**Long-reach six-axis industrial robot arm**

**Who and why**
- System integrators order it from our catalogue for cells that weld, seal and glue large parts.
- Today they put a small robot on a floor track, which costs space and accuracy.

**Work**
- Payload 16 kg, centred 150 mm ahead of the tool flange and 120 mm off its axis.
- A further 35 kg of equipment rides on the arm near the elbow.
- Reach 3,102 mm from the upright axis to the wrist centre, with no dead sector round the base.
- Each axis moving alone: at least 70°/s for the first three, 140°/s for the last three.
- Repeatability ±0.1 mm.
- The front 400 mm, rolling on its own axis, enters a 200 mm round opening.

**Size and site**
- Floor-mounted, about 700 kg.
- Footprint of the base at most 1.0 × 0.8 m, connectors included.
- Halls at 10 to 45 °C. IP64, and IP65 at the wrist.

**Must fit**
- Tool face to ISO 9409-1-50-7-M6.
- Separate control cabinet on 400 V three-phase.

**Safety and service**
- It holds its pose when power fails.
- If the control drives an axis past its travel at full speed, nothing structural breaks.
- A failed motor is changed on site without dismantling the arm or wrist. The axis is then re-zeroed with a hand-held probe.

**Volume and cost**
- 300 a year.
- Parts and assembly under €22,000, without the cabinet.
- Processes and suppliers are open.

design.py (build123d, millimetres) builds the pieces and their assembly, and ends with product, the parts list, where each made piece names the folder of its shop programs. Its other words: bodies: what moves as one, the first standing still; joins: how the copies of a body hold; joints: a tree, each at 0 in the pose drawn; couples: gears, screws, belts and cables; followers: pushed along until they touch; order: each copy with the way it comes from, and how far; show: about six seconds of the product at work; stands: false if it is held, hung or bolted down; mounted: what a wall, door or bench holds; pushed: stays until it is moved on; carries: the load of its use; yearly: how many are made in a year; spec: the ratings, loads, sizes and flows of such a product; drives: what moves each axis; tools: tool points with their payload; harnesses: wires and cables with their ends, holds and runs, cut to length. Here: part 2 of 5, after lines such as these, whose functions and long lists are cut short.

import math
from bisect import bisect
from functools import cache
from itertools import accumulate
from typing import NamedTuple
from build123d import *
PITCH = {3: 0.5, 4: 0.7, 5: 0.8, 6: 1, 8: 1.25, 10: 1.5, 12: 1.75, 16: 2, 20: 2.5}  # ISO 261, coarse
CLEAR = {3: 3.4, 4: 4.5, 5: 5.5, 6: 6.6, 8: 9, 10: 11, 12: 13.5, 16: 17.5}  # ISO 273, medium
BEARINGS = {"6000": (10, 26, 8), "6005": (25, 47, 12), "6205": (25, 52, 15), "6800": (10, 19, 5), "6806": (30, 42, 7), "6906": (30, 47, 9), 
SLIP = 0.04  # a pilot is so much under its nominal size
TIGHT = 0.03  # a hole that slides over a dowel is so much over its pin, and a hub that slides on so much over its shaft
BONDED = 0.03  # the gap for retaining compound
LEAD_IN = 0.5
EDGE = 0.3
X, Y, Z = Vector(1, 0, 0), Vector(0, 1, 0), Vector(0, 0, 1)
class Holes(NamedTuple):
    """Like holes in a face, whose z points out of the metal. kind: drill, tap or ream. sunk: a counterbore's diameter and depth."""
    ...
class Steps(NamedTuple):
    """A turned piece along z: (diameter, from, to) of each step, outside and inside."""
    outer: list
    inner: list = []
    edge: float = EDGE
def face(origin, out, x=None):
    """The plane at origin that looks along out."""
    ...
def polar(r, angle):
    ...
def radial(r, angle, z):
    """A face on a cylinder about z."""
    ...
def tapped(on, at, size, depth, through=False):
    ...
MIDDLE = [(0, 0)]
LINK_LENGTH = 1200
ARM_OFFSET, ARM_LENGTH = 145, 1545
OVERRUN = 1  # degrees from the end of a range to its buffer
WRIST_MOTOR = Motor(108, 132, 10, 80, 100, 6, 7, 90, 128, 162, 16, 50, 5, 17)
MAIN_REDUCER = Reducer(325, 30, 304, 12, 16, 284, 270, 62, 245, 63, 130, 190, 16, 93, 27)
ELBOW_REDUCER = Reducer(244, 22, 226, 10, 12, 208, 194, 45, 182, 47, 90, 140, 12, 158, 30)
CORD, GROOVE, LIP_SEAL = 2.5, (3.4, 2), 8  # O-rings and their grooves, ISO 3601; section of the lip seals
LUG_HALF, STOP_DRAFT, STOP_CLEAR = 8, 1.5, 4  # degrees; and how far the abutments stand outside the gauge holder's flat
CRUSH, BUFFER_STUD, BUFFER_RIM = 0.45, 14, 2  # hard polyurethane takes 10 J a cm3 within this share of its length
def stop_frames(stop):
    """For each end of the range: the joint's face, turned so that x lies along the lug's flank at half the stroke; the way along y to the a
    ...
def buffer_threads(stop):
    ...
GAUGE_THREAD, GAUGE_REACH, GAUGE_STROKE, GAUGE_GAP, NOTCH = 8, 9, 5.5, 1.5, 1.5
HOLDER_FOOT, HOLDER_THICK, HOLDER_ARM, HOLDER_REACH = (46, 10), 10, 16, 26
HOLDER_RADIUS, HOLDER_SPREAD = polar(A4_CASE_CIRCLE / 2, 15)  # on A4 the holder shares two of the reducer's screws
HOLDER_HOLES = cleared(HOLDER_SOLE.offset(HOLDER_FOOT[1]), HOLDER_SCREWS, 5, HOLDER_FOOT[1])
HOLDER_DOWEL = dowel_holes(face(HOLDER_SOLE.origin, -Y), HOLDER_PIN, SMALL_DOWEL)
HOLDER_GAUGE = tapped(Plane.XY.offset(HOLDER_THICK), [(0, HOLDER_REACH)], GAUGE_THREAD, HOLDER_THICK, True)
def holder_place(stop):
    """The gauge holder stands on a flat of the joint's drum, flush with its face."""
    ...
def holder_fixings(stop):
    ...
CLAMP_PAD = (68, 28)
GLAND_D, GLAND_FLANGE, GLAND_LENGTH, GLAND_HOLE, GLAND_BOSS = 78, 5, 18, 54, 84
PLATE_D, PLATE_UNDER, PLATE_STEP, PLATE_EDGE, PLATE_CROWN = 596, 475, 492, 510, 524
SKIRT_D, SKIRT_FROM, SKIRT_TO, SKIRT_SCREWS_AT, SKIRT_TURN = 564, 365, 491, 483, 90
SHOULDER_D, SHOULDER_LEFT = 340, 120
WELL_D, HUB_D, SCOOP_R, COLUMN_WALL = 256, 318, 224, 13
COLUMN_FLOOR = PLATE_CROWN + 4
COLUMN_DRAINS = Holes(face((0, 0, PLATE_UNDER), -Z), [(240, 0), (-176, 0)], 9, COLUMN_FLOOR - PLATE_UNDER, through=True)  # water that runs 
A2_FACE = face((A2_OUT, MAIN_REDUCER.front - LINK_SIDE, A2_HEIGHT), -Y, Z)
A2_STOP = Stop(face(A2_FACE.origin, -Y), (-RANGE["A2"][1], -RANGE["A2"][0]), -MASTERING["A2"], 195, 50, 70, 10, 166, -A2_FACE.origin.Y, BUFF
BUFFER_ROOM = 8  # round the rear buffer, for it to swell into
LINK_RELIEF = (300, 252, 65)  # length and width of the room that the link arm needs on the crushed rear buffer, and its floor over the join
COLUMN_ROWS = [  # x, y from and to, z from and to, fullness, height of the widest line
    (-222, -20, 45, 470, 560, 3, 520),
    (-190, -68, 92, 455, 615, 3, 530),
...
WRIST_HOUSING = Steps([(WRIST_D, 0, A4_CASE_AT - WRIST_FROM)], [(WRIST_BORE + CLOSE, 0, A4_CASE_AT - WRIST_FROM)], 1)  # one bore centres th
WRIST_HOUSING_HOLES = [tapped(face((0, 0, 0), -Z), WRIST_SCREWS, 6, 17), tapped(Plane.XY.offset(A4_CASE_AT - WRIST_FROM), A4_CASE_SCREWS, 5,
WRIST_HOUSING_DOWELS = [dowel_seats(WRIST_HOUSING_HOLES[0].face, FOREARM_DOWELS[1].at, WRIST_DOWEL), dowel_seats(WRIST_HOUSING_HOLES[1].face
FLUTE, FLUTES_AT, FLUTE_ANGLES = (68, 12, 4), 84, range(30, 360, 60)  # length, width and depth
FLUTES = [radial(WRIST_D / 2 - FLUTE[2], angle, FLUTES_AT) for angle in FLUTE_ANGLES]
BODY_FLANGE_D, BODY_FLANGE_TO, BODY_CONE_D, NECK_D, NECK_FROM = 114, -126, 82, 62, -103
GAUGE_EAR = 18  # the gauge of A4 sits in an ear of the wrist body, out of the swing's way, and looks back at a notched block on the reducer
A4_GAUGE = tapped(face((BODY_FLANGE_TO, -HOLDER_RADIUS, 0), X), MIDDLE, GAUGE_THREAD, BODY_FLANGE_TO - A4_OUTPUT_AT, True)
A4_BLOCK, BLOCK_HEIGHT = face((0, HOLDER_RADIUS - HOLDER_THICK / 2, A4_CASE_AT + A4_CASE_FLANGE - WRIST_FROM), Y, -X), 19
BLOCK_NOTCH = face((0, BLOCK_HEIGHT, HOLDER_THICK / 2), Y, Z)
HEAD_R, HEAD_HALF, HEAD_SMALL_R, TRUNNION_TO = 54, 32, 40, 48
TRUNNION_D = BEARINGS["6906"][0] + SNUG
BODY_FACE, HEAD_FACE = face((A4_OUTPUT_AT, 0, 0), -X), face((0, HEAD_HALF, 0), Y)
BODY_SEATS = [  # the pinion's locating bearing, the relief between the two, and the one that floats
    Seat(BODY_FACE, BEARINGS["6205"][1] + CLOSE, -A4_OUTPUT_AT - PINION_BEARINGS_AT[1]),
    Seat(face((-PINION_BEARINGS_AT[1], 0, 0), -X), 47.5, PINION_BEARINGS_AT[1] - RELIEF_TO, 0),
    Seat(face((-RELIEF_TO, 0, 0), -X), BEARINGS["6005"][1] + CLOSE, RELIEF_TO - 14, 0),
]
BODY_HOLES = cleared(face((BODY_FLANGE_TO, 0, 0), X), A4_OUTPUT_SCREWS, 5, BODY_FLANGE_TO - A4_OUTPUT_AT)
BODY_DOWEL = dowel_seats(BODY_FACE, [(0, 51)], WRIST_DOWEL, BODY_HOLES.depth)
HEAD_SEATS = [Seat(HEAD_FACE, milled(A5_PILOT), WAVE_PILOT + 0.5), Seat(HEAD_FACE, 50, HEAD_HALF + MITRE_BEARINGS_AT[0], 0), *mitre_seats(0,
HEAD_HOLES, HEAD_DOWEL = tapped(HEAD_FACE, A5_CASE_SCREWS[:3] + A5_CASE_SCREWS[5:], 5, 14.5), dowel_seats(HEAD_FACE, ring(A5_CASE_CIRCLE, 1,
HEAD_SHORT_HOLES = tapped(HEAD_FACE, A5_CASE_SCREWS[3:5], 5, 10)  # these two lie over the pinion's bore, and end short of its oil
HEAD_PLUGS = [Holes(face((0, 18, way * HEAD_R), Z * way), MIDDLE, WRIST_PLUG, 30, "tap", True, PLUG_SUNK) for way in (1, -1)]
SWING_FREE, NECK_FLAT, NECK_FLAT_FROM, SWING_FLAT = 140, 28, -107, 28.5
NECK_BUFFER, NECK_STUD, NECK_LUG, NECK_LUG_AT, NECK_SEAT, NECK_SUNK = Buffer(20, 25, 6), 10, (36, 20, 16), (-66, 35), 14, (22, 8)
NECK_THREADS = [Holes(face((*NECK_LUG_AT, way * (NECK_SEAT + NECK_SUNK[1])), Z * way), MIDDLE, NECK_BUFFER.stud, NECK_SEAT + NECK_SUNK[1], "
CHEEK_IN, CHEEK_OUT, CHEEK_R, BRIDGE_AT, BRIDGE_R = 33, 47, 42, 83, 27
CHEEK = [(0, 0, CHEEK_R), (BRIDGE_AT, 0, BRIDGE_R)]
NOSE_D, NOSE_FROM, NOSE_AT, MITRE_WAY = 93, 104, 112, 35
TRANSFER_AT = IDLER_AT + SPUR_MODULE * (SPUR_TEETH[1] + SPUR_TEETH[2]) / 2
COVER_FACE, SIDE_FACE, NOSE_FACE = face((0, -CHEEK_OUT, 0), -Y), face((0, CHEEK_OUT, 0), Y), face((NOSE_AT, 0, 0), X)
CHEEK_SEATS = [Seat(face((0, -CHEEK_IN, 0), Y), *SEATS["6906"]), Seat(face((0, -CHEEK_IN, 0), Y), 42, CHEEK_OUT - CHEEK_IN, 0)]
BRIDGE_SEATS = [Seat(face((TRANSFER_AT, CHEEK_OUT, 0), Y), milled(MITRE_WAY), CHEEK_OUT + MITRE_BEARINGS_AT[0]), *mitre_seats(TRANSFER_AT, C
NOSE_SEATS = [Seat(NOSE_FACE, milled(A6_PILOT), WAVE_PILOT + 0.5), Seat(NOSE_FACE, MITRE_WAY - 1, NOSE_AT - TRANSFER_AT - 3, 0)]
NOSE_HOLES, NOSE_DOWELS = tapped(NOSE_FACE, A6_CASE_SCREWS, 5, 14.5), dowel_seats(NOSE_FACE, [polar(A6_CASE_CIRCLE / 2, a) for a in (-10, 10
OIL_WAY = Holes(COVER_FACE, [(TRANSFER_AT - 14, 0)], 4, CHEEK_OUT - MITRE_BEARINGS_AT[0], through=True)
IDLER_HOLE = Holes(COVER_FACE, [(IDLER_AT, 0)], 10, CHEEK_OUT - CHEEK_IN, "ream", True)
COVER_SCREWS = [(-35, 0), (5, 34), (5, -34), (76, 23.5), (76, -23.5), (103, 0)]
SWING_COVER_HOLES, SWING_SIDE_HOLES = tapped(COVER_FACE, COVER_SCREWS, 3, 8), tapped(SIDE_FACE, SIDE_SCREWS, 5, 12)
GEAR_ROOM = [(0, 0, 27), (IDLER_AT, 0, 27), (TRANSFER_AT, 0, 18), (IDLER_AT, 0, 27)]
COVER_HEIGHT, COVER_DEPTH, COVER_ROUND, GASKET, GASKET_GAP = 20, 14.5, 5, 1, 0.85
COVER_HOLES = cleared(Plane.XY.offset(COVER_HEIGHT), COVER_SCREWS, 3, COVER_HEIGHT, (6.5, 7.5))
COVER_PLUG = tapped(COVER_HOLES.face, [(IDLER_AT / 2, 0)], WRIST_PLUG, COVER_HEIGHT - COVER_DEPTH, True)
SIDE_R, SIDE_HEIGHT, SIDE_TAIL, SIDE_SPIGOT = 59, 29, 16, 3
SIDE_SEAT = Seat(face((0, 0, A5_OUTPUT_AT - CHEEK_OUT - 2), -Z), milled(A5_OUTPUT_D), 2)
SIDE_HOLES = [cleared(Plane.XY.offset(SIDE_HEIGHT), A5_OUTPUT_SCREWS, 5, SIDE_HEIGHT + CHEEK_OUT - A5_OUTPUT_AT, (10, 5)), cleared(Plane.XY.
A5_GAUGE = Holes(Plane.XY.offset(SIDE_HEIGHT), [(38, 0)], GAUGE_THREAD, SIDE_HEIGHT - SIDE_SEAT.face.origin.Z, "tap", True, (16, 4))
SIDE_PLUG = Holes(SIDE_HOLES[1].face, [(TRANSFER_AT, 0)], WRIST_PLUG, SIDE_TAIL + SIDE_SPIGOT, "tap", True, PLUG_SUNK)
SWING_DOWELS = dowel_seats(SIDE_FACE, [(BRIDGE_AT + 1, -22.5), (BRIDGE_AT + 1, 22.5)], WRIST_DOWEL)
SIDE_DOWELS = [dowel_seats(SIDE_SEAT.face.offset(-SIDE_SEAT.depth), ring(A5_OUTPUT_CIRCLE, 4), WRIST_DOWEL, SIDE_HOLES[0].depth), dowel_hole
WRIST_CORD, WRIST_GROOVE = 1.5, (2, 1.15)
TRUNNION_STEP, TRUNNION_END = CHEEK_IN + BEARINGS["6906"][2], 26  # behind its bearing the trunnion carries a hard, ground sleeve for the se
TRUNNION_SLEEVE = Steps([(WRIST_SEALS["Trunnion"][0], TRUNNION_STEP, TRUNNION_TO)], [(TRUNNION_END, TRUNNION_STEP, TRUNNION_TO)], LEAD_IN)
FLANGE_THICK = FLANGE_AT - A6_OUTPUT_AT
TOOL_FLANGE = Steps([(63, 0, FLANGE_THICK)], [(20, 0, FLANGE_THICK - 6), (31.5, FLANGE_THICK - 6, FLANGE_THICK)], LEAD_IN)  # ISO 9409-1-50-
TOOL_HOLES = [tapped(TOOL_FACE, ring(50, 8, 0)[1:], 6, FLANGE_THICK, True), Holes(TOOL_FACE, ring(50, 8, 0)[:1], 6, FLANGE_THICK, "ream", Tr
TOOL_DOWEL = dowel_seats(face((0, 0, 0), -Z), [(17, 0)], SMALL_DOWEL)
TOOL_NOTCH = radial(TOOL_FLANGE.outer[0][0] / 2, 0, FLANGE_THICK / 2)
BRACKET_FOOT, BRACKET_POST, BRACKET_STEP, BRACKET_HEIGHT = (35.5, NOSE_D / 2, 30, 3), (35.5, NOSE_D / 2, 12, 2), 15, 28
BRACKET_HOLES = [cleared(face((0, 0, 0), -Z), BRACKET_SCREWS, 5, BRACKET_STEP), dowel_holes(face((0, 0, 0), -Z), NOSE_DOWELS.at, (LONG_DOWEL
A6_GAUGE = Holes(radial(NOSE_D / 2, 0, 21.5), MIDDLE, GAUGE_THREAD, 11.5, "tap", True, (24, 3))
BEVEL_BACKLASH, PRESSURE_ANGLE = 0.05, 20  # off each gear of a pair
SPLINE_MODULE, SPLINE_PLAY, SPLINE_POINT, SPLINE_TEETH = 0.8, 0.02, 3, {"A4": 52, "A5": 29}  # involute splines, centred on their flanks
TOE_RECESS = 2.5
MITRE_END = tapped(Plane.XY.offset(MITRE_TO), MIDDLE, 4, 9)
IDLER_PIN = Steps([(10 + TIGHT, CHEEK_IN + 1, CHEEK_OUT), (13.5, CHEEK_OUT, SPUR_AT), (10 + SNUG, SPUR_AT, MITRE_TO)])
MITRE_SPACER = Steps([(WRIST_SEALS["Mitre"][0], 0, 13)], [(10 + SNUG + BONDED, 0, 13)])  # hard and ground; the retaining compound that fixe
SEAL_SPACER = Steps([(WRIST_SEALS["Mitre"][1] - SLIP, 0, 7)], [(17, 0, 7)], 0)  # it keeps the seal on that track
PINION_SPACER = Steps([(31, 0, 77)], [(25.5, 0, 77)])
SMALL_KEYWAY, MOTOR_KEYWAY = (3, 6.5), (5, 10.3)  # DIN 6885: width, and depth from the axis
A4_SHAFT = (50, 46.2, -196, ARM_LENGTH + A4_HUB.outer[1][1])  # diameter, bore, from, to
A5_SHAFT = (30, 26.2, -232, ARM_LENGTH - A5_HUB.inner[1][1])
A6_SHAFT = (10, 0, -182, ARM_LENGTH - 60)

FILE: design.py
A4_SOCKET = (47, A4_SHAFT[3] - 25, A4_SHAFT[3])
STEADIES = {"A5": ("6806", A4_SHAFT[1], [530, 1236]), "A6": ("6800", A5_SHAFT[1], [-130, 360, 850, 1340])}  # against whirl: bearing, the bore it rides in, places
STEADY_PLAY, STEADY_BACK, STEADY_SHOULDER, STEADY_MOUTH = 0.4, 6, 1.2, 1
STEADY_CARRIERS = {  # of steel, which grows as the bearing does; its outer ring is bonded in against the shoulder
    axis: Steps([(tube - STEADY_PLAY, -STEADY_BACK, width + STEADY_MOUTH)], [(d - 2 * STEADY_SHOULDER, -STEADY_BACK, 0), (d + BONDED, 0, width + STEADY_MOUTH)])
    for axis, (kind, tube, _) in STEADIES.items() for _, d, width in [BEARINGS[kind]]
}
STEADY_CORD, STEADY_GROOVE, STEADY_RING_AT = 2, (2.65, 1.6), -2.8  # an O-ring takes up the scatter of the drawn bore
STEADY_O_RINGS = {axis: round(tube - 2 * STEADY_GROOVE[1]) for axis, (_, tube, _) in STEADIES.items()}
PIN_D, PIN_IN = 3, 9
SLEEVE_AT, COUPLING_AT = -212, ARM_LENGTH - 78
SLEEVE = Steps([(24.5, 0, 50)], [(WRIST_MOTOR.shaft + TIGHT, 0, 28), (10 + TIGHT, 28, 50)], LEAD_IN)
COUPLING = Steps([(16, 0, 33)], [(10 + TIGHT, 0, 33)], 1)
SLEEVE_KEYWAY, COUPLING_KEYWAY = 23, (SMALL_KEYWAY[0] + SLIP, SMALL_KEYWAY[1])
SLEEVE_PIN = Holes(face((0, SLEEVE.outer[0][0] / 2, A6_SHAFT[2] + PIN_IN - SLEEVE_AT), Y), MIDDLE, PIN_D, SLEEVE.outer[0][0], through=True)
COUPLING_PIN = Holes(face((0, COUPLING.outer[0][0] / 2, A6_SHAFT[3] - PIN_IN - COUPLING_AT), Y), MIDDLE, PIN_D, COUPLING.outer[0][0], through=True)
A6_PINS = [Holes(face((0, A6_SHAFT[0] / 2, z), Y), MIDDLE, PIN_D, A6_SHAFT[0], through=True) for z in (A6_SHAFT[2] + PIN_IN, A6_SHAFT[3] - PIN_IN)]
PULLEY_D, GROOVE_DEPTH, GROOVE_ROOT, GROOVE_TIP, GROOVE_FLARE = 68.9, 2.2, 1.6, 0.48, 6  # ISO 13050, 5M: outside diameter; a groove's depth, radii and flank angle
PULLEY_HUB, PULLEY_FACE, RIM_THICK, RIM_TIGHT = 62, 14, 2, 0.09
PULLEY_ENDS, PULLEY_TIGHT = (-PULLEY_FACE / 2 - RIM_THICK, 18), 0.06  # pressed to a shoulder, each holds over 90 N m; the motors give 6
PULLEY_PIN, PULLEY_PINS_AT, PULLEY_BOSS = (4, 8), 13, 5.5
A4_BELT_AT, A5_BELT_AT = -196, -216
TUBES = {"A4": A4_SHAFT[0], "A5": A5_SHAFT[0]}
PULLEY_BORES = {
    "A4": [(BEARINGS["6906"][1] + BONDED, PULLEY_ENDS[0], A4_SHAFT[2] - A4_BELT_AT), (TUBES["A4"] - SLIP - PULLEY_TIGHT, A4_SHAFT[2] - A4_BELT_AT, PULLEY_ENDS[1])],
    "A5": [(TUBES["A5"] - SLIP - PULLEY_TIGHT, PULLEY_ENDS[0], A5_BELT_AT - A5_SHAFT[2]), (27.5, A5_BELT_AT - A5_SHAFT[2], PULLEY_ENDS[1])],
}
SHAFT_PULLEYS = {
    axis: Steps([(PULLEY_HUB + RIM_TIGHT, PULLEY_ENDS[0], -PULLEY_FACE / 2), (PULLEY_D, -PULLEY_FACE / 2, PULLEY_FACE / 2), (PULLEY_HUB + RIM_TIGHT, PULLEY_FACE / 2, -PULLEY_ENDS[0]), (d + 2 * PULLEY_BOSS, -PULLEY_ENDS[0], 17), (d + 6, 17, PULLEY_ENDS[1])], PULLEY_BORES[axis])
    for axis, d in TUBES.items()
}
PULLEY_PIN_HOLES = {axis: [Holes(radial(d / 2 + PULLEY_BOSS, a, PULLEY_PINS_AT), MIDDLE, PULLEY_PIN[0], PULLEY_BOSS + 1, through=True) for a in (0, 180)] for axis, d in TUBES.items()}
TUBE_PIN_HOLES = {axis: [Holes(radial(TUBES[axis] / 2, a, z), MIDDLE, PULLEY_PIN[0], 3, through=True) for a in (0, 180)] for axis, z in (("A4", A4_BELT_AT + PULLEY_PINS_AT), ("A5", A5_BELT_AT - PULLEY_PINS_AT))}
PULLEY_RIM = Steps([(75, 0, RIM_THICK)], [(PULLEY_HUB, 0, RIM_THICK)], 0)
MOTOR_PULLEY = Steps([(PULLEY_D, -8.5, 8.5), (30, 8.5, 19)], [(WRIST_MOTOR.shaft + TIGHT, -8.5, 19)], 1.5)  # its chamfers lead it into the belt
MOTOR_PULLEY_SCREW = tapped(radial(15, 90, 14), MIDDLE, 4, 7.4, True)


# ---- Features that the pieces share


def outline(corners):
    """A polygon through (x, y), or (x, y, radius) where the corner is rounded."""
    with BuildSketch() as sketch:
        with BuildLine():
            Polyline(*[c[:2] for c in corners], close=True)
        make_face()
        for c in corners:
            if len(c) > 2:
                fillet(sketch.vertices().sort_by_distance((*c[:2], 0))[0], c[2])
    return sketch.sketch


def wrap(circles, grow=0):
    """A band drawn anticlockwise round circles (x, y, r): for each, its centre and the start, middle and end of its arc."""
    leaves = [math.degrees(math.atan2(b[1] - a[1], b[0] - a[0]) - math.acos((a[2] - b[2]) / math.dist(a[:2], b[:2]))) for a, b in zip(circles, circles[1:] + circles[:1])]
    arcs = []
    for (x, y, r), start, end in zip(circles, leaves[-1:] + leaves, leaves):
        spots = [polar(r + grow, start + share * ((end - start) % 360)) for share in (0, 0.5, 1)]
        arcs.append([(x, y), *[(x + u, y + v) for u, v in spots]])
    return arcs


def hull(circles, grow=0):
    """The face inside such a band."""
    arcs = wrap(circles, grow)
    with BuildSketch() as sketch:
        with BuildLine():
            for arc, following in zip(arcs, arcs[1:] + arcs[:1]):
                ThreePointArc(*arc[1:])
                Line(arc[3], following[1])
        make_face()
    return sketch.sketch


def oblong(length, width, radius=0):
    """A rectangle with round corners; a slot if the radius is half its width."""
    with BuildSketch() as sketch:
        if radius == width / 2:
            SlotOverall(length, width)
        elif radius:
            RectangleRounded(length, width, radius)
        else:
            Rectangle(length, width)
    return sketch.sketch


def band(path, width):
    """A strip with round ends along a path."""
    with BuildSketch() as sketch:
        SlotArc(path, width)
    return sketch.sketch


def sector(inner, outer, half_angle, corner):
    """A piece of a ring about the origin, across +x, with round corners."""
    with BuildSketch() as sketch:
        with BuildLine():
            arcs = [CenterArc((0, 0), r, -half_angle, 2 * half_angle) for r in (outer, inner)]
            for end in (0, 1):
                Line(arcs[0] @ end, arcs[1] @ end)
        make_face()
        fillet(sketch.vertices(), corner)
    return sketch.sketch


def prism(sketch, z0, z1, on=Plane.XY, mode=Mode.ADD, taper=0):
    """Extrudes a sketch from z0 to z1 over a face."""
    extrude(on.offset(z0) * sketch, abs(z1 - z0), dir=on.z_dir * math.copysign(1, z1 - z0), taper=taper, mode=mode)


def turned(profile, on=Plane.XY, mode=Mode.ADD):
    """Revolves a half section of (radius, z) about a face's z."""
    revolve(face(on.origin, -on.y_dir, on.x_dir) * outline(profile), Axis(on.origin, on.z_dir), mode=mode)


def disc(d, z0, z1, on=Plane.XY, mode=Mode.ADD, bore=0):
    turned([(bore / 2, z0), (d / 2, z0), (d / 2, z1), (bore / 2, z1)], on, mode)


def pad(size, radius, height, on, draft=2, mode=Mode.ADD):
    """A cast pad whose top is the given face; it widens toward its foot."""
    grow = height * math.tan(math.radians(draft))
    loft([on * oblong(*size, radius), on.offset(-height) * oblong(size[0] + 2 * grow, size[1] + 2 * grow, radius + grow)], ruled=True, mode=mode)


def contour(steps, edge, side=1):
    """(radius, z) along stepped diameters, with every outer corner broken. side: 1 outside, -1 in a bore."""
    points = []
    for k, (d, z0, z1) in enumerate(steps):
        r = d / 2
        points += [(r - side * edge, z0), (r, z0 + edge)] if k == 0 or side * (d - steps[k - 1][0]) > 0 else [(r, z0)]
        points += [(r, z1 - edge), (r - side * edge, z1)] if k == len(steps) - 1 or side * (d - steps[k + 1][0]) > 0 else [(r, z1)]
    return list(dict.fromkeys(points))


def stepped(piece, on=Plane.XY):
    outer = contour(piece.outer, piece.edge)
    turned(outer + (contour(piece.inner, piece.edge, -1)[::-1] or [(0, outer[-1][1]), (0, outer[0][1])]), on)


def pilot_drill(holes):
    """Diameter and full depth of the drill that goes first."""
    if holes.kind == "tap":
        return round(holes.d - PITCH[holes.d], 1), holes.depth + (0 if holes.through else 3 * PITCH[holes.d])
    if holes.kind == "ream":
        return round(holes.d) - (0.15 if holes.d < 8 else 0.25), holes.depth + (0 if holes.through else 1)
    return holes.d, holes.depth


def drill(*patterns):
    """Cuts holes; blind ones end in the drill's point."""
    tools = []
    for holes in patterns:
        (core, deep), (wide, sunk), r = pilot_drill(holes), holes.sunk, holes.d / 2
        mouth = [(0, 1), (wide / 2, 1), (wide / 2, -sunk), (r, -sunk)] if sunk else [(0, 1), (r, 1)]
        wall = [(r, -holes.depth), (core / 2, -holes.depth), (core / 2, -deep)] if deep > holes.depth and r - core / 2 > 0.1 else [(r, -deep)]
        with BuildPart() as tool:
            turned([*mouth, *wall, (0, -deep - (0 if holes.through else 0.3 * core))])
        tools += [holes.face.location * Pos(*at) * tool.part for at in holes.at]
    add(tools, mode=Mode.SUBTRACT)


def bore(*seats):
    for on, d, depth, lead in seats:
        mouth = [(d / 2 + lead, 0), (d / 2, -lead)] if lead else [(d / 2, 0)]
        turned([(0, 0), *mouth, (d / 2, -depth), (0, -depth)], on, Mode.SUBTRACT)


def keyway(width, to, z0, z1, mode=Mode.SUBTRACT):
    """A hub's keyway along z, toward +x."""
    prism(Pos(to / 2, 0) * oblong(to, width), z0, z1, mode=mode)


def face_groove(inner, z, groove=GROOVE, way=1, on=Plane.XY):
    """The groove of an O-ring in a face that looks along z, or with way -1 against it."""
    disc(inner + 2 * groove[0], z - way * groove[1], z, on, Mode.SUBTRACT, inner)


def notch(on, length):
    """The V of a zero mark, along a face's x."""
    prism(outline([(-NOTCH - 1, 1), (0, -NOTCH), (NOTCH + 1, 1)]), -length / 2, length / 2, face(on.origin, on.x_dir, on.y_dir), Mode.SUBTRACT)


def key_face(key, shaft, z):
    """The floor of a key's seat in a shaft along z."""
    return radial(shaft / 2 - key[2], 0, z)


def key_seat(key, shaft, z):
    prism(oblong(key[1], key[0], key[0] / 2), 0, key[0], key_face(key, shaft, z), Mode.SUBTRACT)


def hexagon_socket(across, top, depth):
    with BuildSketch() as sketch:
        RegularPolygon(across / 2, 6, major_radius=False)
    prism(sketch.sketch, top - depth, top, mode=Mode.SUBTRACT)


def flank(module, teeth, backlash, radii):
    """Points of the involute that bounds the tooth gap on +x."""
    base = module * teeth / 2 * math.cos(math.radians(PRESSURE_ANGLE))
    involute = lambda a: math.tan(a) - a
    half = lambda r: (math.pi / 2 + backlash / module) / teeth - involute(math.radians(PRESSURE_ANGLE)) + involute(math.acos(min(base / r, 1)))
    return [polar(r, math.degrees(half(r))) for r in radii]


def cut_teeth(module, teeth, backlash, z0, z1):
    """Hobbed gaps, 1.25 modules under the pitch circle."""
    pitch = module * teeth / 2
    side = flank(module, teeth, backlash, [pitch + k * module for k in (-0.95, 0, 1.15)])
    root = (pitch - 1.25 * module, side[0][1] - 0.24 * module)
    knee = (pitch - 1.17 * module, side[0][1] - 0.07 * module)
    with BuildSketch() as gap:
        with BuildLine():
            for way in (1, -1):
                ThreePointArc(*[(x, way * y) for x, y in (root, knee, side[0])])
                ThreePointArc(*[(x, way * y) for x, y in side])
            for x, y in (root, side[2]):
                Line((x, y), (x, -y))
        make_face()
    with PolarLocations(0, teeth):
        add(Solid.extrude(Pos(0, 0, z0) * gap.face(), (0, 0, z1 - z0)), mode=Mode.SUBTRACT)


def spline_outline(axis):
    """The corners of a hub's broached bore."""
    teeth = SPLINE_TEETH[axis]
    side = flank(SPLINE_MODULE, teeth, -SPLINE_PLAY, [SPLINE_MODULE * (teeth / 2 + k) for k in (-0.85, -0.2, 0.5, 1.25)])
    tooth = [Vector(x, -y) for x, y in side[::-1]] + [Vector(x, y) for x, y in side]
    return [tuple(p.rotate(Axis.Z, 360 * k / teeth))[:2] for k in range(teeth) for p in tooth]


def groove_side(less=0):
    """One side of a pulley's groove on +x, or a path so far inside it: the centres of its root and tip, and its corners from the root out."""
    along, across = Vector(*polar(1, GROOVE_FLARE)), Vector(*polar(1, GROOVE_FLARE + 90))
    root = X * (PULLEY_D / 2 - GROOVE_DEPTH + GROOVE_ROOT)
    aside = root.dot(across) + GROOVE_ROOT + GROOVE_TIP
    tip = across * aside + along * math.sqrt((PULLEY_D / 2 - GROOVE_TIP) ** 2 - aside**2)
    return root, tip, [root + across * (GROOVE_ROOT - less), tip - across * (GROOVE_TIP + less), tip + tip.normalized() * (GROOVE_TIP + less)]


def belt_grooves(z0, z1):
    root, _, (low, high, land) = groove_side()
    with BuildSketch() as groove:
        with BuildLine():
            RadiusArc(root - X * GROOVE_ROOT, low, GROOVE_ROOT)
            Line(low, high)
            RadiusArc(high, land, -GROOVE_TIP)
            Polyline(land, land + X, X * (land.X + 1))
            mirror(about=Plane.XZ)
        make_face()
    with PolarLocations(0, PULLEY_TEETH):
        add(Solid.extrude(Pos(0, 0, z0) * groove.face(), (0, 0, z1 - z0)), mode=Mode.SUBTRACT)


def cone(gear):
    """A bevel gear's pitch angle, its cone distance, and the scale of its toe."""
    angle = math.atan2(gear.teeth, gear.mate)
    distance = gear.module * gear.teeth / 2 / math.sin(angle)
    return angle, distance, 1 - gear.face / distance


def on_heel(gear, height, aside=0):
    """A point of the back cone's tangent plane, so high over the pitch cone."""
    angle, distance, _ = cone(gear)
    return Vector(distance * math.sin(angle) + height * math.cos(angle), aside, distance * math.cos(angle) - height * math.sin(angle))


def bevel_blank(gear, shank):
    """(radius, z) from the floor of the toe's recess over the tips to the shank's end."""
    tip, root = on_heel(gear, gear.module), on_heel(gear, -1.25 * gear.module)
    toe = tip * cone(gear)[2]
    return [*[(p.X, p.Z) for p in (toe + (Z - X) * TOE_RECESS, toe, tip, root)], (root.X, shank[0][1]), (shank[0][0] / 2, shank[0][1]), *contour(shank, EDGE)[2:]]


def bevel_flank(gear):
    """One side of a gap at the heel, from root to tip, after Tredgold."""
    teeth = gear.teeth / math.cos(cone(gear)[0])
    pitch = gear.module * teeth / 2
    return [on_heel(gear, x - pitch, y) for x, y in flank(gear.module, teeth, BEVEL_BACKLASH, [pitch + k * gear.module for k in (-1.2, -0.5, -0.1, 0.3, 0.7, 1.25)])]


def cut_bevel_teeth(gear):
    side = bevel_flank(gear)
    section = side + [Vector(p.X, -p.Y, p.Z) for p in reversed(side)]
    gap = Solid.make_loft([Wire.make_polygon([p * share for p in section]) for share in (cone(gear)[2] - 0.08, 1.05)], ruled=True)
    with PolarLocations(0, gear.teeth):
        add(gap, mode=Mode.SUBTRACT)


def cross_section(x, y0, y1, z0, z1, above, below, mid, slope, crown):
    """The outline across x, widest at height mid and highest on the middle plane. Fullness 2 is an ellipse, 6 nearly square; the sides lean in by slope, back and belly fall by crown."""
    edges = []
    for wide, high, power in ((y1, z1 - mid, above), (y0, z1 - mid, above), (y0, z0 - mid, below), (y1, z0 - mid, below)):
        side, top = Vector(x, wide, mid), Vector(x, 0, mid + high)
        corner = Vector(x, wide * (1 - min(slope * abs(high / wide), 0.4)), mid + high * (1 - min(crown * abs(wide / high), 0.4)))
        pull = (16 * 2 ** (-1 / power) - 11) / 4
        poles = [side, side + (corner - side) * pull, corner, top + (corner - top) * pull, top]
        edges.append(Edge.make_bezier(*poles[::1 if wide * high > 0 else -1]))
    return Wire(edges)


def sculpted(rows, draft=0, crown=0, count=16):
    """A smooth solid along x through rows (x, y0, y1, z0, z1, fullness, widest line), lofted at even steps."""
    rows = [(*r[:5], *(r[5] if isinstance(r[5], tuple) else (r[5], r[5])), r[6] if len(r) > 6 else (r[3] + r[4]) / 2) for r in rows]
    steps = [math.hypot(b[0] - a[0], max(abs(v - u) for u, v in zip(a[1:5], b[1:5]))) for a, b in zip(rows, rows[1:])]
    rates = [[(v - u) / h for u, v in zip(a, b)] for a, b, h in zip(rows, rows[1:], steps)]
    slopes = [rates[0], *([2 * p * q / (p + q) if p * q > 0 else 0 for p, q in zip(a, b)] for a, b in zip(rates, rates[1:])), rates[-1]]
    starts, even = [0, *accumulate(steps)], []
    for i in range(count):
        k = min(bisect(starts, s := i * starts[-1] / (count - 1)), len(steps)) - 1
        t, h = (s - starts[k]) / steps[k], steps[k]
        even.append([(1 + 2 * t) * (1 - t) ** 2 * a + t * (1 - t) ** 2 * h * p + t * t * (3 - 2 * t) * b + t * t * (t - 1) * h * q for a, b, p, q in zip(rows[k], rows[k + 1], slopes[k], slopes[k + 1])])
    near = [(even[max(k - 1, 0)], even[min(k + 1, count - 1)]) for k in range(count)]
    steep = [min(math.hypot(1, (b[2] - a[2]) / (b[0] - a[0])), 4) for a, b in near]
    return Solid.make_loft([cross_section(*r, math.tan(math.radians(draft)) * s, math.tan(math.radians(crown))) for r, s in zip(even, steep)])


def inside(rows, wall):
    """The rows of the room within a wall."""
    slope = lambda k, i: (rows[min(k + 1, len(rows) - 1)][i] - rows[max(k - 1, 0)][i]) / (rows[min(k + 1, len(rows) - 1)][0] - rows[max(k - 1, 0)][0])
    return [(r[0], *(r[i] + wall * math.hypot(1, slope(k, i)) * (1 if i % 2 else -1) for i in range(1, 5)), *r[5:]) for k, r in enumerate(rows)]


# ---- Castings


def abutments(stop, stock=0):
    """The two buttresses that back a joint's buffers."""
    slope, height = math.tan(math.radians(STOP_DRAFT)), stop.lift + stop.d + BUFFER_RIM
    grow, inner, clear = (stop.root + height / 2) * slope, stop.at - 1.2 * stop.d, stop.flat + STOP_CLEAR
    with BuildPart() as part:
        for on, way, reach in stop_frames(stop):
            outer, front = stop.at + height / 2 + grow, reach - grow
            prism(outline([(inner, way * front), (outer, way * front, 4), (outer, way * (reach + 0.55 * stop.d), 12), (inner, way * (reach + 1.3 * stop.d))][::way]), -stop.root, height, on, taper=STOP_DRAFT)
        turned([(0, stock), (clear, stock), (clear + height * slope, height + 1), (0, height + 1)], stop.joint, Mode.SUBTRACT)
    return part.part


def buttress(stock=0):
    """The buffers of A3 stand back to back on one curved block, whose root is filleted all round."""
    stop, (inner, outer), (small, large), foot = A3_STOP, BUTTRESS_R, BUTTRESS_FILLETS, BUTTRESS_FOOT
    slope, top, axis, sunk = math.tan(math.radians(STOP_DRAFT)), stop.lift + stop.d + BUFFER_RIM, stop.lift + stop.d / 2, -foot / 2
    section = outline([
        (inner - 2 * small, -stop.root), (outer, -stop.root), (outer + foot + 1, -foot), (outer + foot, sunk), (outer, sunk, foot - 1), (outer - top * slope, top, large),
        (inner + top * slope, top, 2), (inner, stock, small), (inner - 2 * small, stock),
    ])
    with BuildPart() as part:
        revolve(stop.joint.location * Rot(0, 0, stop.ends[1]) * (Plane.XZ * section), Axis(stop.joint.origin, stop.joint.z_dir), (stop.ends[0] - stop.ends[1]) % 360)
        for on, way, reach in stop_frames(stop):
            toe = reach - 2 * large
            end = [(reach + (top + 1 - axis) * slope, top + 1), (reach - axis * slope, 0, large), (toe, sunk), (toe - 1, -foot), (toe + foot, -stop.root - 1), (-stop.at, -stop.root - 1), (-stop.at, top + 1)]
            prism(outline([(way * y, *rest) for y, *rest in end]), 0, 2 * stop.at, face(on.origin, on.x_dir, on.y_dir), Mode.SUBTRACT)
    return part.part


def stop_features(stop):
    """The buffers' threads, and the gauge holder's flat and holes."""
    prism(Pos(0, 5) * oblong(2 * HOLDER_FOOT[0], 10), -1, HOLDER_THICK, Plane(holder_place(stop)), Mode.SUBTRACT)
    drill(*buffer_threads(stop), *holder_fixings(stop))


def earth_boss(holes, mode=Mode.ADD):
    turned([(0, 0), (EARTH_BOSS / 2, 0), (EARTH_BOSS / 2 + 2, -24), (0, -24)], holes.face, mode)


def base_room(mode, proud=0):
    """The pedestal's hollow, and the relief under the foot."""
    under, land, (dish, rise), (haunch, drop) = BASE_TOP - PEDESTAL_ROOF, FOOT_D / 2 - FOOT_LAND, ROOF_DISH, ROOF_HAUNCH
    turned([
        (0, under + rise), (dish - rise / 4, under + rise, 12), (dish, under, 6), (haunch, under, 6), (PEDESTAL_TOP_D / 2 - PEDESTAL_WALL + 2, under - drop, 24),
        (PEDESTAL_D / 2 - PEDESTAL_WALL, FOOT_RELIEF, 20), (land, FOOT_RELIEF, 4), (land - (proud + FOOT_RELIEF) / 30, -proud), (0, -proud),
    ], mode=mode)


def hand_hole(mode):
    disc(HAND_HOLE, -3.5 * PEDESTAL_WALL, 0, HAND_FACE, mode)


def base_casting():
    spigot = DRUM_D / 2 - DRUM_SHEET
    with BuildPart() as part:
        turned([
            (0, 0), (FOOT_D / 2, 0), (FOOT_D / 2 - 1, FOOT_HEIGHT, 6),
            (spigot, FOOT_HEIGHT), (spigot - 0.4, DRUM_SPIGOT, 2), (spigot - DRUM_SPIGOT_WALL + 1, DRUM_SPIGOT, 2), (spigot - DRUM_SPIGOT_WALL, FOOT_HEIGHT, 4),
            (PEDESTAL_D / 2, FOOT_HEIGHT, 16), (PEDESTAL_TOP_D / 2, RING_FLOOR - RING_THICK, 16), (RING_D / 2 + 4, RING_FLOOR), (RING_NECK / 2, RING_FLOOR), (RING_NECK / 2, BASE_TOP), (0, BASE_TOP),
        ])
        split(bisect_by=Plane.YZ.offset(-FOOT_BACK))
        pad(CLAMP_PAD, 6, DRUM_SPIGOT - FOOT_HEIGHT + 2, LOWER_CLAMP)
        pad(NOTCH_RIB, 6, RING_FLOOR - FOOT_HEIGHT + 2, RIB_TOP, 1.1)
        prism(sector(*BASE_LUG), 0, BASE_TOP - RING_FLOOR, RING_FACE)
    return part.part

def make_base():
    with BuildPart() as part:
        add(base_casting())
        base_room(Mode.SUBTRACT)
        hand_hole(Mode.SUBTRACT)
        bore(BASE_SEAT)
        notch(A1_NOTCH, RIB_NOTCH)
        turned([(0, 0), (NOTCH, 0), (0, -NOTCH)], Plane(A1_NOTCH.location * Pos(RIB_NOTCH / 2, 0)), Mode.SUBTRACT)
        drill(BASE_CARRIER, BASE_PLUG, ANCHORS, FLOOR_PINS, BASE_DRAINS, BASE_CLAMP_HOLES, *DRUM_HOLES, *BOX_THREADS)
    return part.part


def column_hubs(mode):
    """The plate with the hub of A1, and the drum of A2."""
    top, deep = PLATE_UNDER + MAIN_REDUCER.motor_at - MOTOR_PAD, A2_FACE.origin.Y - SHOULDER_LEFT
    step, r = SKIRT_D / 2 - SHEET, SHOULDER_D / 2
    turned([(0, PLATE_UNDER), (step, PLATE_UNDER), (step, PLATE_STEP), (PLATE_D / 2, PLATE_STEP), (PLATE_D / 2, PLATE_EDGE, 6), (HUB_D / 2, PLATE_CROWN), (HUB_D / 2 - 2, top, 12), (0, top)], mode=mode)
    turned([(0, 0), (r - 2, 0), (r, A2_FACE.origin.Y), (r - 9, deep, 28), (0, deep)], A2_FACE, mode)


def scoop(grow, mode):
    """The room in which the A2 reducer and the link arm's lug turn, with a bay for the rear buffer and a relief for the link arm."""
    turned([(0, -4 - grow), (SCOOP_R + grow, -4 - grow, 3 + grow), (SCOOP_R + 5 + grow, 140), (0, 140)], A2_FACE, mode)
    on, _, reach = stop_frames(A2_STOP)[1]
    bay = Pos(A2_STOP.at, reach - A2_STOP.length / 2) * oblong(A2_STOP.d + 2 * (BUFFER_ROOM + grow), A2_STOP.length + 2 * (BUFFER_ROOM + grow), 16 + grow)
    prism(bay, -grow, 140, on, mode, -STOP_DRAFT)
    (length, width, floor), last = LINK_RELIEF, A2_STOP.ends[1] + OVERRUN + math.degrees(CRUSH * A2_STOP.length / A2_STOP.at)
    prism(Rot(0, 0, last) * Pos(SCOOP_R, 0) * oblong(length, width + 2 * grow), floor - grow, 140, A2_STOP.joint, mode, -30)


@cache
def column_outside():
    with BuildPart() as part:
        add(sculpted(COLUMN_ROWS, crown=1.5))
        split(bisect_by=Plane.XY.offset(PLATE_STEP + 4))
        scoop(0, Mode.SUBTRACT)
        column_hubs(Mode.ADD)
        add(abutments(A2_STOP))
        earth_boss(COLUMN_EARTH)
        for on in LIFT_FACES:
            pad(LIFT_PAD, 10, 44, on, 4)
        prism(oblong(*HOOD_PAD, HOOD_CORNER), PLATE_STEP + 2 - PAD_TOP, 0, HOOD_FACE)
        pad(CLAMP_PAD, 6, 12, PLATE_CLAMP)
        disc(STEM_BOSS, -12, 0, A1_GAUGE)
        turned([(0, 0), (EYE_BOSS / 2, 0), (EYE_BOSS / 2 + 12, -12), (0, -12)], EYE_HOLE.face)
        turned([(0, 0), (GLAND_BOSS / 2, 0), (GLAND_BOSS / 2 + 3, -36), (0, -36)], OUTLET)
    return part.part


def column_openings():
    """The A1 motor's well, and the window and the outlet that a hose crosses by."""
    disc(WELL_D, -MOTOR_PAD, 420, A1_DRIVE["pilot"].face)
    prism(Pos(*WINDOW_AT) * Rot(0, 0, WINDOW_SLANT) * oblong(*WINDOW, WINDOW[1] / 2), 110, 200, Plane.XZ)
    disc(GLAND_HOLE, -50, 30, OUTLET)


@cache
def column_room():
    with BuildPart() as part:
        add(sculpted(inside(COLUMN_ROWS, COLUMN_WALL)[1:-2], count=12))
        split(bisect_by=Plane.XY.offset(COLUMN_FLOOR))
        scoop(COLUMN_WALL, Mode.SUBTRACT)
        column_hubs(Mode.SUBTRACT)
        add(abutments(A2_STOP._replace(root=A2_STOP.d)), mode=Mode.SUBTRACT)
        earth_boss(COLUMN_EARTH, Mode.SUBTRACT)
        for on in LIFT_FACES:
            pad(LIFT_PAD, 10, LIFT_BOSS, on, mode=Mode.SUBTRACT)
        disc(GLAND_BOSS, -26, 0, OUTLET, Mode.SUBTRACT)
        column_openings()
        disc(MOTOR_PAD_D, -MOTOR_PAD, 0, A1_DRIVE["pilot"].face, Mode.SUBTRACT)
    return part.part.solids().sort_by(SortBy.VOLUME)[-1]


def reducer_room(on, mode, proud=0):
    """The cored oil room behind a main reducer."""
    r, deep = MAIN_REDUCER.body / 2 + 3, MAIN_REDUCER.wall - MAIN_REDUCER.motor_at
    turned([(0, proud), (r, proud), (r - 1, deep, 6), (0, deep)], on, mode)


def motor_recess(mode):
    """The cored recess in which the A2 motor sits."""
    on = A2_DRIVE["pilot"].face
    top = SHOULDER_LEFT - on.origin.Y + 5
    turned([(0, 0), (MOTOR_PAD_D / 2, 0), (MOTOR_PAD_D / 2, -MOTOR_PAD), (WELL_D / 2, -MOTOR_PAD, 3), (WELL_D / 2 + top / 40, top), (0, top)], on, mode)


def riser_slot(mode):
    prism(Pos(0, RISER_IN) * oblong(*RISER, RISER[1] / 2), PLATE_UNDER - PAD_TOP, 2, HOOD_FACE, mode)


def make_column():
    with BuildPart() as part:
        add(column_outside())
        add(column_room(), mode=Mode.SUBTRACT)
        motor_recess(Mode.SUBTRACT)
        for drive in (A1_DRIVE, A2_DRIVE):
            reducer_room(drive["seat"].face, Mode.SUBTRACT)
            bore(drive["seat"], drive["pilot"])
            drill(drive["case"], drive["motor"], drive["plug"])
        riser_slot(Mode.SUBTRACT)
        stop_features(A2_STOP)
        drill(DOG_SEATS, DOG_THREADS, COLUMN_EARTH, HOOD_HOLES, EYE_HOLE, OUTLET_HOLES, *LIFT_HOLES, *SKIRT_HOLES, *COLUMN_CLAMP_HOLES, A1_GAUGE_HOLE)
        drill(A1_GAUGE_GUIDE, COLUMN_DRAINS, *PLATE_PILOT_HOLES)
    return part.part


def dog_casting(stock=0):
    with BuildPart() as part:
        prism(sector(*DOG_FOOT), DOG_STEP, -stock, taper=DOG_DRAFT)
        prism(sector(*DOG_POST), DOG_STEP, DOG_HEIGHT + stock, taper=DOG_DRAFT)
        loft([Plane.XY.offset(DOG_STEP + z) * sector(*size) for z, size in DOG_HAUNCH.items()], ruled=True)
    return part.part


def make_stop_dog():
    with BuildPart() as part:
        add(dog_casting())
        drill(*DOG_HOLES)
    return part.part


def cup_rows(centre, way, radius, rim):
    """Rows of the link arm's round end, from its tip to its axis."""
    rows = []
    for angle in (9, 15, 22, 31, 41, 52, 64, 77, 90):
        along, half = polar(radius, angle)
        full = 1 - 1.3 * (1 - half / radius) ** 4
        top = rim[1] + (rim[0] - rim[1]) * along / radius
        rows.append((centre + way * along, -half, half, LINK_PARTING + (LINK_BACK - LINK_PARTING) * full, LINK_PARTING + (top - LINK_PARTING) * full, LINK_FULL, LINK_PARTING))
    return rows


def lug_sketch(stop, grow=0):
    """The section of a stop lug, whose flanks point at the axis."""
    half = stop.d / 2 - 1 + grow
    return outline([(x, side * ((stop.at + x) * math.tan(math.radians(LUG_HALF)) + grow), 4 + grow) for x, side in ((-half, -1), (half, -1), (half, 1), (-half, 1))])


@cache
def link_outside():
    beam = [(x, -half, half, LINK_BACK, top, LINK_FULL, LINK_PARTING) for x, half, top in LINK_ROWS]
    with BuildPart() as part:
        add(sculpted(cup_rows(0, -1, LOWER_CUP[0], LOWER_RIM) + beam + cup_rows(LINK_LENGTH, 1, UPPER_CUP[0], UPPER_RIM)[::-1], draft=1.5, count=48))
        split(bisect_by=LINK_FACET, keep=Keep.BOTTOM)
        for on, d in zip(LINK_FACES, LINK_PADS):
            turned([(0, 0), (d / 2, 0), (d / 2 + 4, -24), (0, -24)], on)
        for on, stop in zip(LINK_LUGS, LINK_STOPS):
            root = 14 - on.origin.Z
            loft([on * lug_sketch(stop), on.offset(-root) * lug_sketch(stop, root * math.tan(math.radians(STOP_DRAFT)))], ruled=True)
    return part.part


@cache
def link_room():
    """The hollow, and the cup at each end."""
    with BuildPart() as part:
        add(sculpted([(x, -half, half, floor, roof, 5, 58) for x, half, floor, roof in LINK_ROOM], count=12))
        split(bisect_by=LINK_FACET.offset(-LINK_WALL), keep=Keep.BOTTOM)
        for on in LINK_CLAMPS:
            pad(CLAMP_PAD, 6, 14, on, 10, Mode.SUBTRACT)
        for on, (_, r, floor) in zip(LINK_FLOORS, (LOWER_CUP, UPPER_CUP)):
            disc(2 * r - 20, -floor, 0, on, Mode.SUBTRACT)
            turned([(0, 0), (r, 0, 6), (r + 4, 150), (0, 150)], on)
        prism(outline(LINK_NOSE), -10, 151, LINK_FLOORS[1], Mode.SUBTRACT, 1.5)
        earth_boss(LINK_EARTH, Mode.SUBTRACT)
    return part.part


def link_sumps():
    for on in LINK_FACES:
        turned([(0, 10), (LINK_SUMP[0] / 2 + 2, 10), (LINK_SUMP[0] / 2, -LINK_SUMP[1]), (0, -LINK_SUMP[1])], on, Mode.SUBTRACT)


def make_link_arm():
    with BuildPart() as part:
        add(link_outside())
        add(link_room(), mode=Mode.SUBTRACT)
        link_sumps()
        bore(*LINK_SEATS)
        drill(*LINK_CARRIERS, *LINK_PLUGS, *LINK_CLAMP_HOLES, LINK_EARTH)
        for on, stop in zip(LINK_LUGS, LINK_STOPS):
            notch(on, stop.d)
    return part.part


def elbow_tube(mode):
    """The oil-tight tube between the A3 reducer and its motor; it is waisted to pass the wrist's shafts."""
    turned([(0, 0), (ELBOW_D / 2, 0), (ELBOW_D / 2 + 1, -38, 8), (ELBOW_TUBE_D / 2, -56, 8), (ELBOW_TUBE_D / 2, -ELBOW_REDUCER.motor_at), (0, -ELBOW_REDUCER.motor_at)], A3_FACE, mode)


def belt_case():
    """The arm's rear end; its front wall has draft from the middle plane."""
    with BuildPart() as part:
        prism(hull(BELT_CASE), 0, ARM_BACK - REAR_WALL_TO, REAR_FACE)
        prism(outline([(ARM_BACK, -125), (BELT_CASE_TO - 1, -125), (BELT_CASE_TO + 2, 0), (BELT_CASE_TO - 1, 125), (ARM_BACK, 125)]), -ELBOW_D, LOAD_TOP, mode=Mode.INTERSECT)
    return part.part


@cache
def arm_outside():
    middle, left = A3_FACE.origin.Y, -ELBOW_REDUCER.motor_at
    with BuildPart() as part:
        add(sculpted(ARM_ROWS, crown=1.5))
        turned([(0, 0), (ELBOW_D / 2, 0), (ELBOW_D / 2 + 7, middle), (ELBOW_D / 2, left, 14), (0, left)], A3_FACE)
        turned([(0, 0), (COLLAR_D / 2, 0), (COLLAR_D / 2, COLLAR_FROM - ARM_FRONT, 60), (COLLAR_D / 2 - 16, COLLAR_FROM - ARM_FRONT - 50), (0, COLLAR_FROM - ARM_FRONT - 50)], FRONT_FACE)
        add(belt_case())
        add(buttress())
        with BuildLine(mode=Mode.PRIVATE) as brow:
            run = Line(BROW_FROM, BROW_ROUND[0])
            TangentArc(*BROW_ROUND, tangent=run % 1)
        loft([Plane.XZ.offset(out) * band(brow.wire(), width) for out, width in ((BROW_OUT, BROW_WIDTH), (BROW_OUT / 2, 2 * BROW_WIDTH))], ruled=True)
        earth_boss(ARM_EARTH)
        turned([(0, 0), (GLAND_BOSS / 2, 0), (GLAND_BOSS / 2 + 4, -CROSSING_OUT), (GLAND_BOSS / 2, -2 * CROSSING_OUT), (0, -2 * CROSSING_OUT)], CROSSINGS[0])
        for on in LOAD_FACES:
            prism(hull(LOAD_PAD), -26, 0, on)
        for holes in SADDLE_HOLES:
            turned([(0, 0), (SADDLE_D / 2, 0), (SADDLE_D / 2 + 3, -14), (0, -14)], holes.face)
    return part.part


@cache
def arm_room():
    """The dry rooms: belt case, shaft way and cable crossing."""
    rows = inside(ARM_ROWS, ARM_WALL)
    with BuildPart() as part:
        add(sculpted([(REAR_WALL_TO, *rows[0][1:]), *rows[1:]]))
        elbow_tube(Mode.SUBTRACT)
        prism(Pos(0, -ELBOW_D / 2) * oblong(ELBOW_D, ELBOW_D - 80), -100, 100, Plane.XZ, Mode.SUBTRACT)
        add(buttress(), mode=Mode.SUBTRACT)
        earth_boss(ARM_EARTH, Mode.SUBTRACT)
        for on in CROSSINGS:
            disc(GLAND_BOSS, -26, 0, on, Mode.SUBTRACT)
        for holes in SADDLE_HOLES:
            disc(SADDLE_D, -22, 0, holes.face, Mode.SUBTRACT)
        disc(GLAND_HOLE, -2 * CROSSING_OUT, 0, CROSSINGS[0])
        disc(COLLAR_BORE, COLLAR_FROM - ARM_FRONT, 0, FRONT_FACE)
        prism(hull(BELT_CASE, -BELT_RIM), 0, ARM_BACK - BELT_FLOOR, REAR_FACE)
        for on in BELT_WINDOWS:
            prism(oblong(*BELT_WINDOW), -BELT_RIM - 2, 0, on)
        disc(SHAFT_WAY, BELT_FLOOR - REAR_WALL_TO - 5, 5, ARM_BEARING.face)
    return part.part.solids().sort_by(SortBy.VOLUME)[-1]


def elbow_room(mode, proud=0):
    r, deep = ELBOW_REDUCER.body / 2 + 3, ELBOW_REDUCER.wall - ELBOW_REDUCER.motor_at
    turned([(0, proud), (r, proud), (r - 1, deep, 3), (0, deep)], A3_FACE, mode)


def make_arm_housing():
    with BuildPart() as part:
        add(arm_outside())
        add(arm_room(), mode=Mode.SUBTRACT)
        elbow_room(Mode.SUBTRACT)
        bore(A3_DRIVE["seat"], A3_DRIVE["pilot"], KEEPER_SEAT, ARM_BEARING, ARM_SEAT)
        drill(A3_DRIVE["case"], A3_DRIVE["motor"], A3_DRIVE["plug"], ARM_PLATE_HOLES, ARM_DOWELS, KEEPER_HOLES, ARM_BLANK, ARM_FOREARM_HOLES, ARM_FOREARM_DOWEL, LOAD_HOLES, ARM_EARTH, *BELT_COVER_HOLES, *CROSSING_HOLES, *SADDLE_HOLES)
        stop_features(A3_STOP)
        drill(*CROSSING_PILOTS, *ARM_PILOTS, ARM_PLATE_PILOTS)
    return part.part


def forearm_room(mode, proud=0):
    rear, front = (d / 2 - FOREARM_WALL for d in FOREARM_D)
    z0, z1, way = -FOREARM_SPIGOTS[0] - proud, FOREARM + FOREARM_SPIGOTS[1] + proud, SHAFT_WAY / 2
    turned([(0, z0), (way, z0), (way, 10), (rear, 32, 12), (front, FOREARM - 30, 12), (way, FOREARM - 14), (way, z1), (0, z1)], mode=mode)


def forearm_casting():
    (rear, front), (thick, thin), (back, ahead) = FOREARM_D, FOREARM_FLANGES, FOREARM_SPIGOTS
    with BuildPart() as part:
        turned([
            (0, -back), *contour([(FOREARM_PILOT - SLIP, -back, 0)], LEAD_IN)[:2], ((FOREARM_PILOT - SLIP) / 2, 0), (COLLAR_D / 2, 0), (COLLAR_D / 2, thick),
            (rear / 2 + 1, thick), (rear / 2 + 1, thick + 3), (rear / 2, thick + 4), (front / 2, FOREARM - thin - 4), (front / 2 + 1, FOREARM - thin - 3), (front / 2 + 1, FOREARM - thin),
            (WRIST_D / 2, FOREARM - thin), (WRIST_D / 2, FOREARM), ((WRIST_BORE - SLIP) / 2, FOREARM), *contour([(WRIST_BORE - SLIP, FOREARM, FOREARM + ahead)], LEAD_IN)[2:], (0, FOREARM + ahead),
        ])
    return part.part


def make_forearm():
    with BuildPart() as part:
        add(forearm_casting())
        forearm_room(Mode.SUBTRACT)
        bore(*FOREARM_SEATS)
        drill(*FOREARM_HOLES, *FOREARM_DOWELS)
    return part.part


def flange_sketch():
    """The wrist body's flange, with the ear for its gauge toward -x."""
    with BuildSketch() as sketch:
        Circle(BODY_FLANGE_D / 2)
        add(hull([(0, 0, BODY_FLANGE_D / 2 - GAUGE_EAR), (-HOLDER_RADIUS, 0, GAUGE_EAR / 2)]))
    return sketch.sketch


def wrist_body_casting():
    trunnion, end = TRUNNION_D / 2, (TRUNNION_END - SLIP) / 2
    with BuildPart() as part:
        turned([(0, BODY_FLANGE_TO), (BODY_CONE_D / 2, BODY_FLANGE_TO), (BODY_CONE_D / 2, BODY_FLANGE_TO + 3), (NECK_D / 2, NECK_FROM, 20), (NECK_D / 2, -20), (0, -20)], face((0, 0, 0), X, Z))
        for way in (1, -1):
            prism(outline([(BODY_FLANGE_TO + 3, way * (BODY_CONE_D + 1) / 2), (NECK_FLAT_FROM, way * NECK_FLAT, 10), (0, way * NECK_FLAT), (0, way * BODY_CONE_D)]), -NECK_D, NECK_D, Plane.XZ, Mode.SUBTRACT)
        prism(flange_sketch(), -BODY_HOLES.depth, 0, BODY_FACE)
        for way in (1, -1):
            pad(NECK_LUG[:2], NECK_LUG[1] / 2, NECK_LUG[2], face((NECK_LUG_AT[0], NECK_LUG_AT[1] - (NECK_LUG[0] - NECK_LUG[1]) / 2, way * NECK_LUG[2]), Z * way, Y), STOP_DRAFT)
        turned([
            (0, HEAD_HALF), (HEAD_R, HEAD_HALF), (HEAD_R, 12, 20), (HEAD_SMALL_R, -HEAD_HALF, 5), (trunnion + 2.5, -HEAD_HALF), (trunnion + 2.5, -CHEEK_IN),
            (trunnion, -CHEEK_IN), (trunnion, LEAD_IN - TRUNNION_STEP), (trunnion - LEAD_IN, -TRUNNION_STEP), (end, -TRUNNION_STEP), (end, LEAD_IN - TRUNNION_TO), (end - LEAD_IN, -TRUNNION_TO), (0, -TRUNNION_TO),
        ], face((0, 0, 0), Y))
    return part.part


def make_wrist_body():
    with BuildPart() as part:
        add(wrist_body_casting())
        bore(*BODY_SEATS, *HEAD_SEATS)
        drill(BODY_HOLES, BODY_DOWEL, HEAD_HOLES, HEAD_SHORT_HOLES, HEAD_DOWEL, A4_GAUGE, *HEAD_PLUGS, *NECK_THREADS)
    return part.part


def swing_flats():
    """Cuts bridge and nose back where they come down on the neck."""
    for way in (1, -1):
        split(bisect_by=Plane(Rot(0, way * SWING_FREE, 0) * face(Z * way * SWING_FLAT, Z * way).location))


def swing_casting():
    with BuildPart() as part:
        disc(2 * BRIDGE_R, -CHEEK_OUT, CHEEK_OUT, face((BRIDGE_AT, 0, 0), Y))
        turned([(0, BRIDGE_AT - 4), (BRIDGE_R - 5, BRIDGE_AT - 4), (NOSE_D / 2, NOSE_FROM - 10, 6), (NOSE_D / 2, NOSE_AT), (0, NOSE_AT)], face((0, 0, 0), X, Z))
        swing_flats()
        prism(hull(CHEEK), 0, CHEEK_IN - CHEEK_OUT, COVER_FACE)
    return part.part


def make_swing_housing():
    with BuildPart() as part:
        add(swing_casting())
        bore(*CHEEK_SEATS, *BRIDGE_SEATS, *NOSE_SEATS)
        drill(NOSE_HOLES, NOSE_DOWELS, OIL_WAY, SWING_DOWELS, IDLER_HOLE, SWING_COVER_HOLES, SWING_SIDE_HOLES)
    return part.part

def side_arm_room(mode, proud=0):
    top = SIDE_SEAT.face.origin.Z
    turned([(0, -proud), (SIDE_R - 5 - (proud + 5) / 40, -proud), (SIDE_R - 5, 5, 2), (SIDE_R - 13, 8, 2), (SIDE_R - 14, top, 2), (0, top)], mode=mode)


def side_arm_casting():
    with BuildPart() as part:
        prism(hull([(0, 0, SIDE_R - 4), (BRIDGE_AT, 0, BRIDGE_R)]), 0, SIDE_TAIL, taper=2)
        fillet(part.edges().group_by(Axis.Z)[-1], 4)
        turned([(0, 0), (SIDE_R, 0), (SIDE_R - 2, SIDE_HEIGHT, 18), (0, SIDE_HEIGHT)])
    return part.part


def make_side_arm():
    with BuildPart() as part:
        add(side_arm_casting())
        side_arm_room(Mode.SUBTRACT)
        spigot, foot = (MITRE_WAY - SLIP) / 2, face((TRANSFER_AT, 0, 0), Z)
        turned([(0, 0), (spigot, 0), (spigot, LEAD_IN - SIDE_SPIGOT), (spigot - LEAD_IN, -SIDE_SPIGOT), (0, -SIDE_SPIGOT)], foot)
        face_groove(2 * spigot, 0, WRIST_GROOVE, -1, foot)
        bore(SIDE_SEAT)
        drill(*SIDE_HOLES, *SIDE_DOWELS, SIDE_PLUG, A5_GAUGE)
    return part.part


# ---- Milled and turned pieces


def make_motor_plate():
    with BuildPart() as part:
        extrude(hull(BELT_CASE), MOTOR_PLATE, dir=Z)
        bore(*PLATE_PILOTS)
        drill(PLATE_HOLES, PLATE_DOWELS, *PLATE_MOTOR_HOLES.values())
    return part.part


def make_gear_cover():
    with BuildPart() as part:
        extrude(hull(CHEEK), COVER_HEIGHT, dir=Z)
        fillet(part.edges().group_by(Axis.Z)[-1], COVER_ROUND)
        extrude(hull(GEAR_ROOM), COVER_DEPTH, dir=Z, mode=Mode.SUBTRACT)
        drill(COVER_HOLES, COVER_PLUG)
    return part.part


def make_cover_gasket():
    with BuildPart() as part:
        extrude(hull(CHEEK), GASKET, dir=Z)
        extrude(hull(GEAR_ROOM), GASKET, dir=Z, mode=Mode.SUBTRACT)
        with Locations(*COVER_SCREWS):
            Hole(CLEAR[3] / 2)
    return part.part


def holder_sketch():
    with BuildSketch() as sketch:
        Rectangle(*HOLDER_FOOT, align=(Align.CENTER, Align.MIN))
        Rectangle(HOLDER_ARM, HOLDER_REACH, align=(Align.CENTER, Align.MIN))
        fillet(sketch.vertices().sort_by_distance((0, HOLDER_FOOT[1], 0))[:2], 3)
        with Locations((0, HOLDER_REACH)):
            Circle(HOLDER_ARM / 2)
    return sketch.sketch


def make_gauge_holder():
    with BuildPart() as part:
        extrude(holder_sketch(), HOLDER_THICK)
        drill(HOLDER_HOLES, HOLDER_DOWEL, HOLDER_GAUGE)
    return part.part


def block_sketch():
    with BuildSketch() as sketch:
        add(holder_sketch())
        Rectangle(HOLDER_FOOT[0], 2 * BLOCK_HEIGHT, mode=Mode.INTERSECT)
    return sketch.sketch


def make_zero_block():
    with BuildPart() as part:
        extrude(block_sketch(), HOLDER_THICK)
        drill(HOLDER_HOLES, HOLDER_DOWEL)
        notch(BLOCK_NOTCH, HOLDER_THICK)
    return part.part


def make_gauge_bracket():
    with BuildPart() as part:
        extrude(sector(*BRACKET_FOOT), BRACKET_STEP, dir=Z)
        prism(sector(*BRACKET_POST), BRACKET_STEP, BRACKET_HEIGHT)
        drill(*BRACKET_HOLES, A6_GAUGE)
    return part.part


def round_piece(steps, *holes):
    with BuildPart() as part:
        stepped(steps)
        if holes:
            drill(*holes)
    return part.part


def make_wrist_housing():
    with BuildPart() as part:
        stepped(WRIST_HOUSING)
        for on in FLUTES:
            prism(oblong(*FLUTE[:2], FLUTE[1] / 2), 0, FLUTE[2] + 1, on, Mode.SUBTRACT)
        drill(*WRIST_HOUSING_HOLES, *WRIST_HOUSING_DOWELS)
    return part.part


def make_tool_flange():
    with BuildPart() as part:
        stepped(TOOL_FLANGE)
        drill(*TOOL_HOLES, TOOL_DOWEL)
        notch(TOOL_NOTCH, FLANGE_THICK)
    return part.part


def make_idler_pin():
    return round_piece(IDLER_PIN, MITRE_END)


def make_mitre_spacer():
    return round_piece(MITRE_SPACER)


def make_seal_spacer():
    return round_piece(SEAL_SPACER)


def make_trunnion_sleeve():
    return round_piece(TRUNNION_SLEEVE)


def make_pinion_spacer():
    return round_piece(PINION_SPACER)


def make_pulley_rim():
    return round_piece(PULLEY_RIM)


def make_bearing_carrier(axis):
    with BuildPart() as part:
        stepped(STEADY_CARRIERS[axis])
        disc(STEADIES[axis][1], STEADY_RING_AT - STEADY_GROOVE[0] / 2, STEADY_RING_AT + STEADY_GROOVE[0] / 2, mode=Mode.SUBTRACT, bore=STEADY_O_RINGS[axis])
    return part.part


def make_push_on_sleeve():
    with BuildPart() as part:
        stepped(SLEEVE)
        keyway(*MOTOR_KEYWAY, 0, SLEEVE_KEYWAY)
        drill(SLEEVE_PIN)
    return part.part


def make_a6_coupling():
    with BuildPart() as part:
        stepped(COUPLING)
        keyway(*COUPLING_KEYWAY, *COUPLING.outer[0][1:])
        drill(COUPLING_PIN)
    return part.part


def long_shaft(shaft, mouth=()):
    """Ground from end to end, so that its bearings slide along it."""
    d, hollow, start, end = shaft
    turned([(d / 2 - SLIP / 2, end), (d / 2 - SLIP / 2, start), *(mouth or [(0, start)]), (hollow / 2, end)])
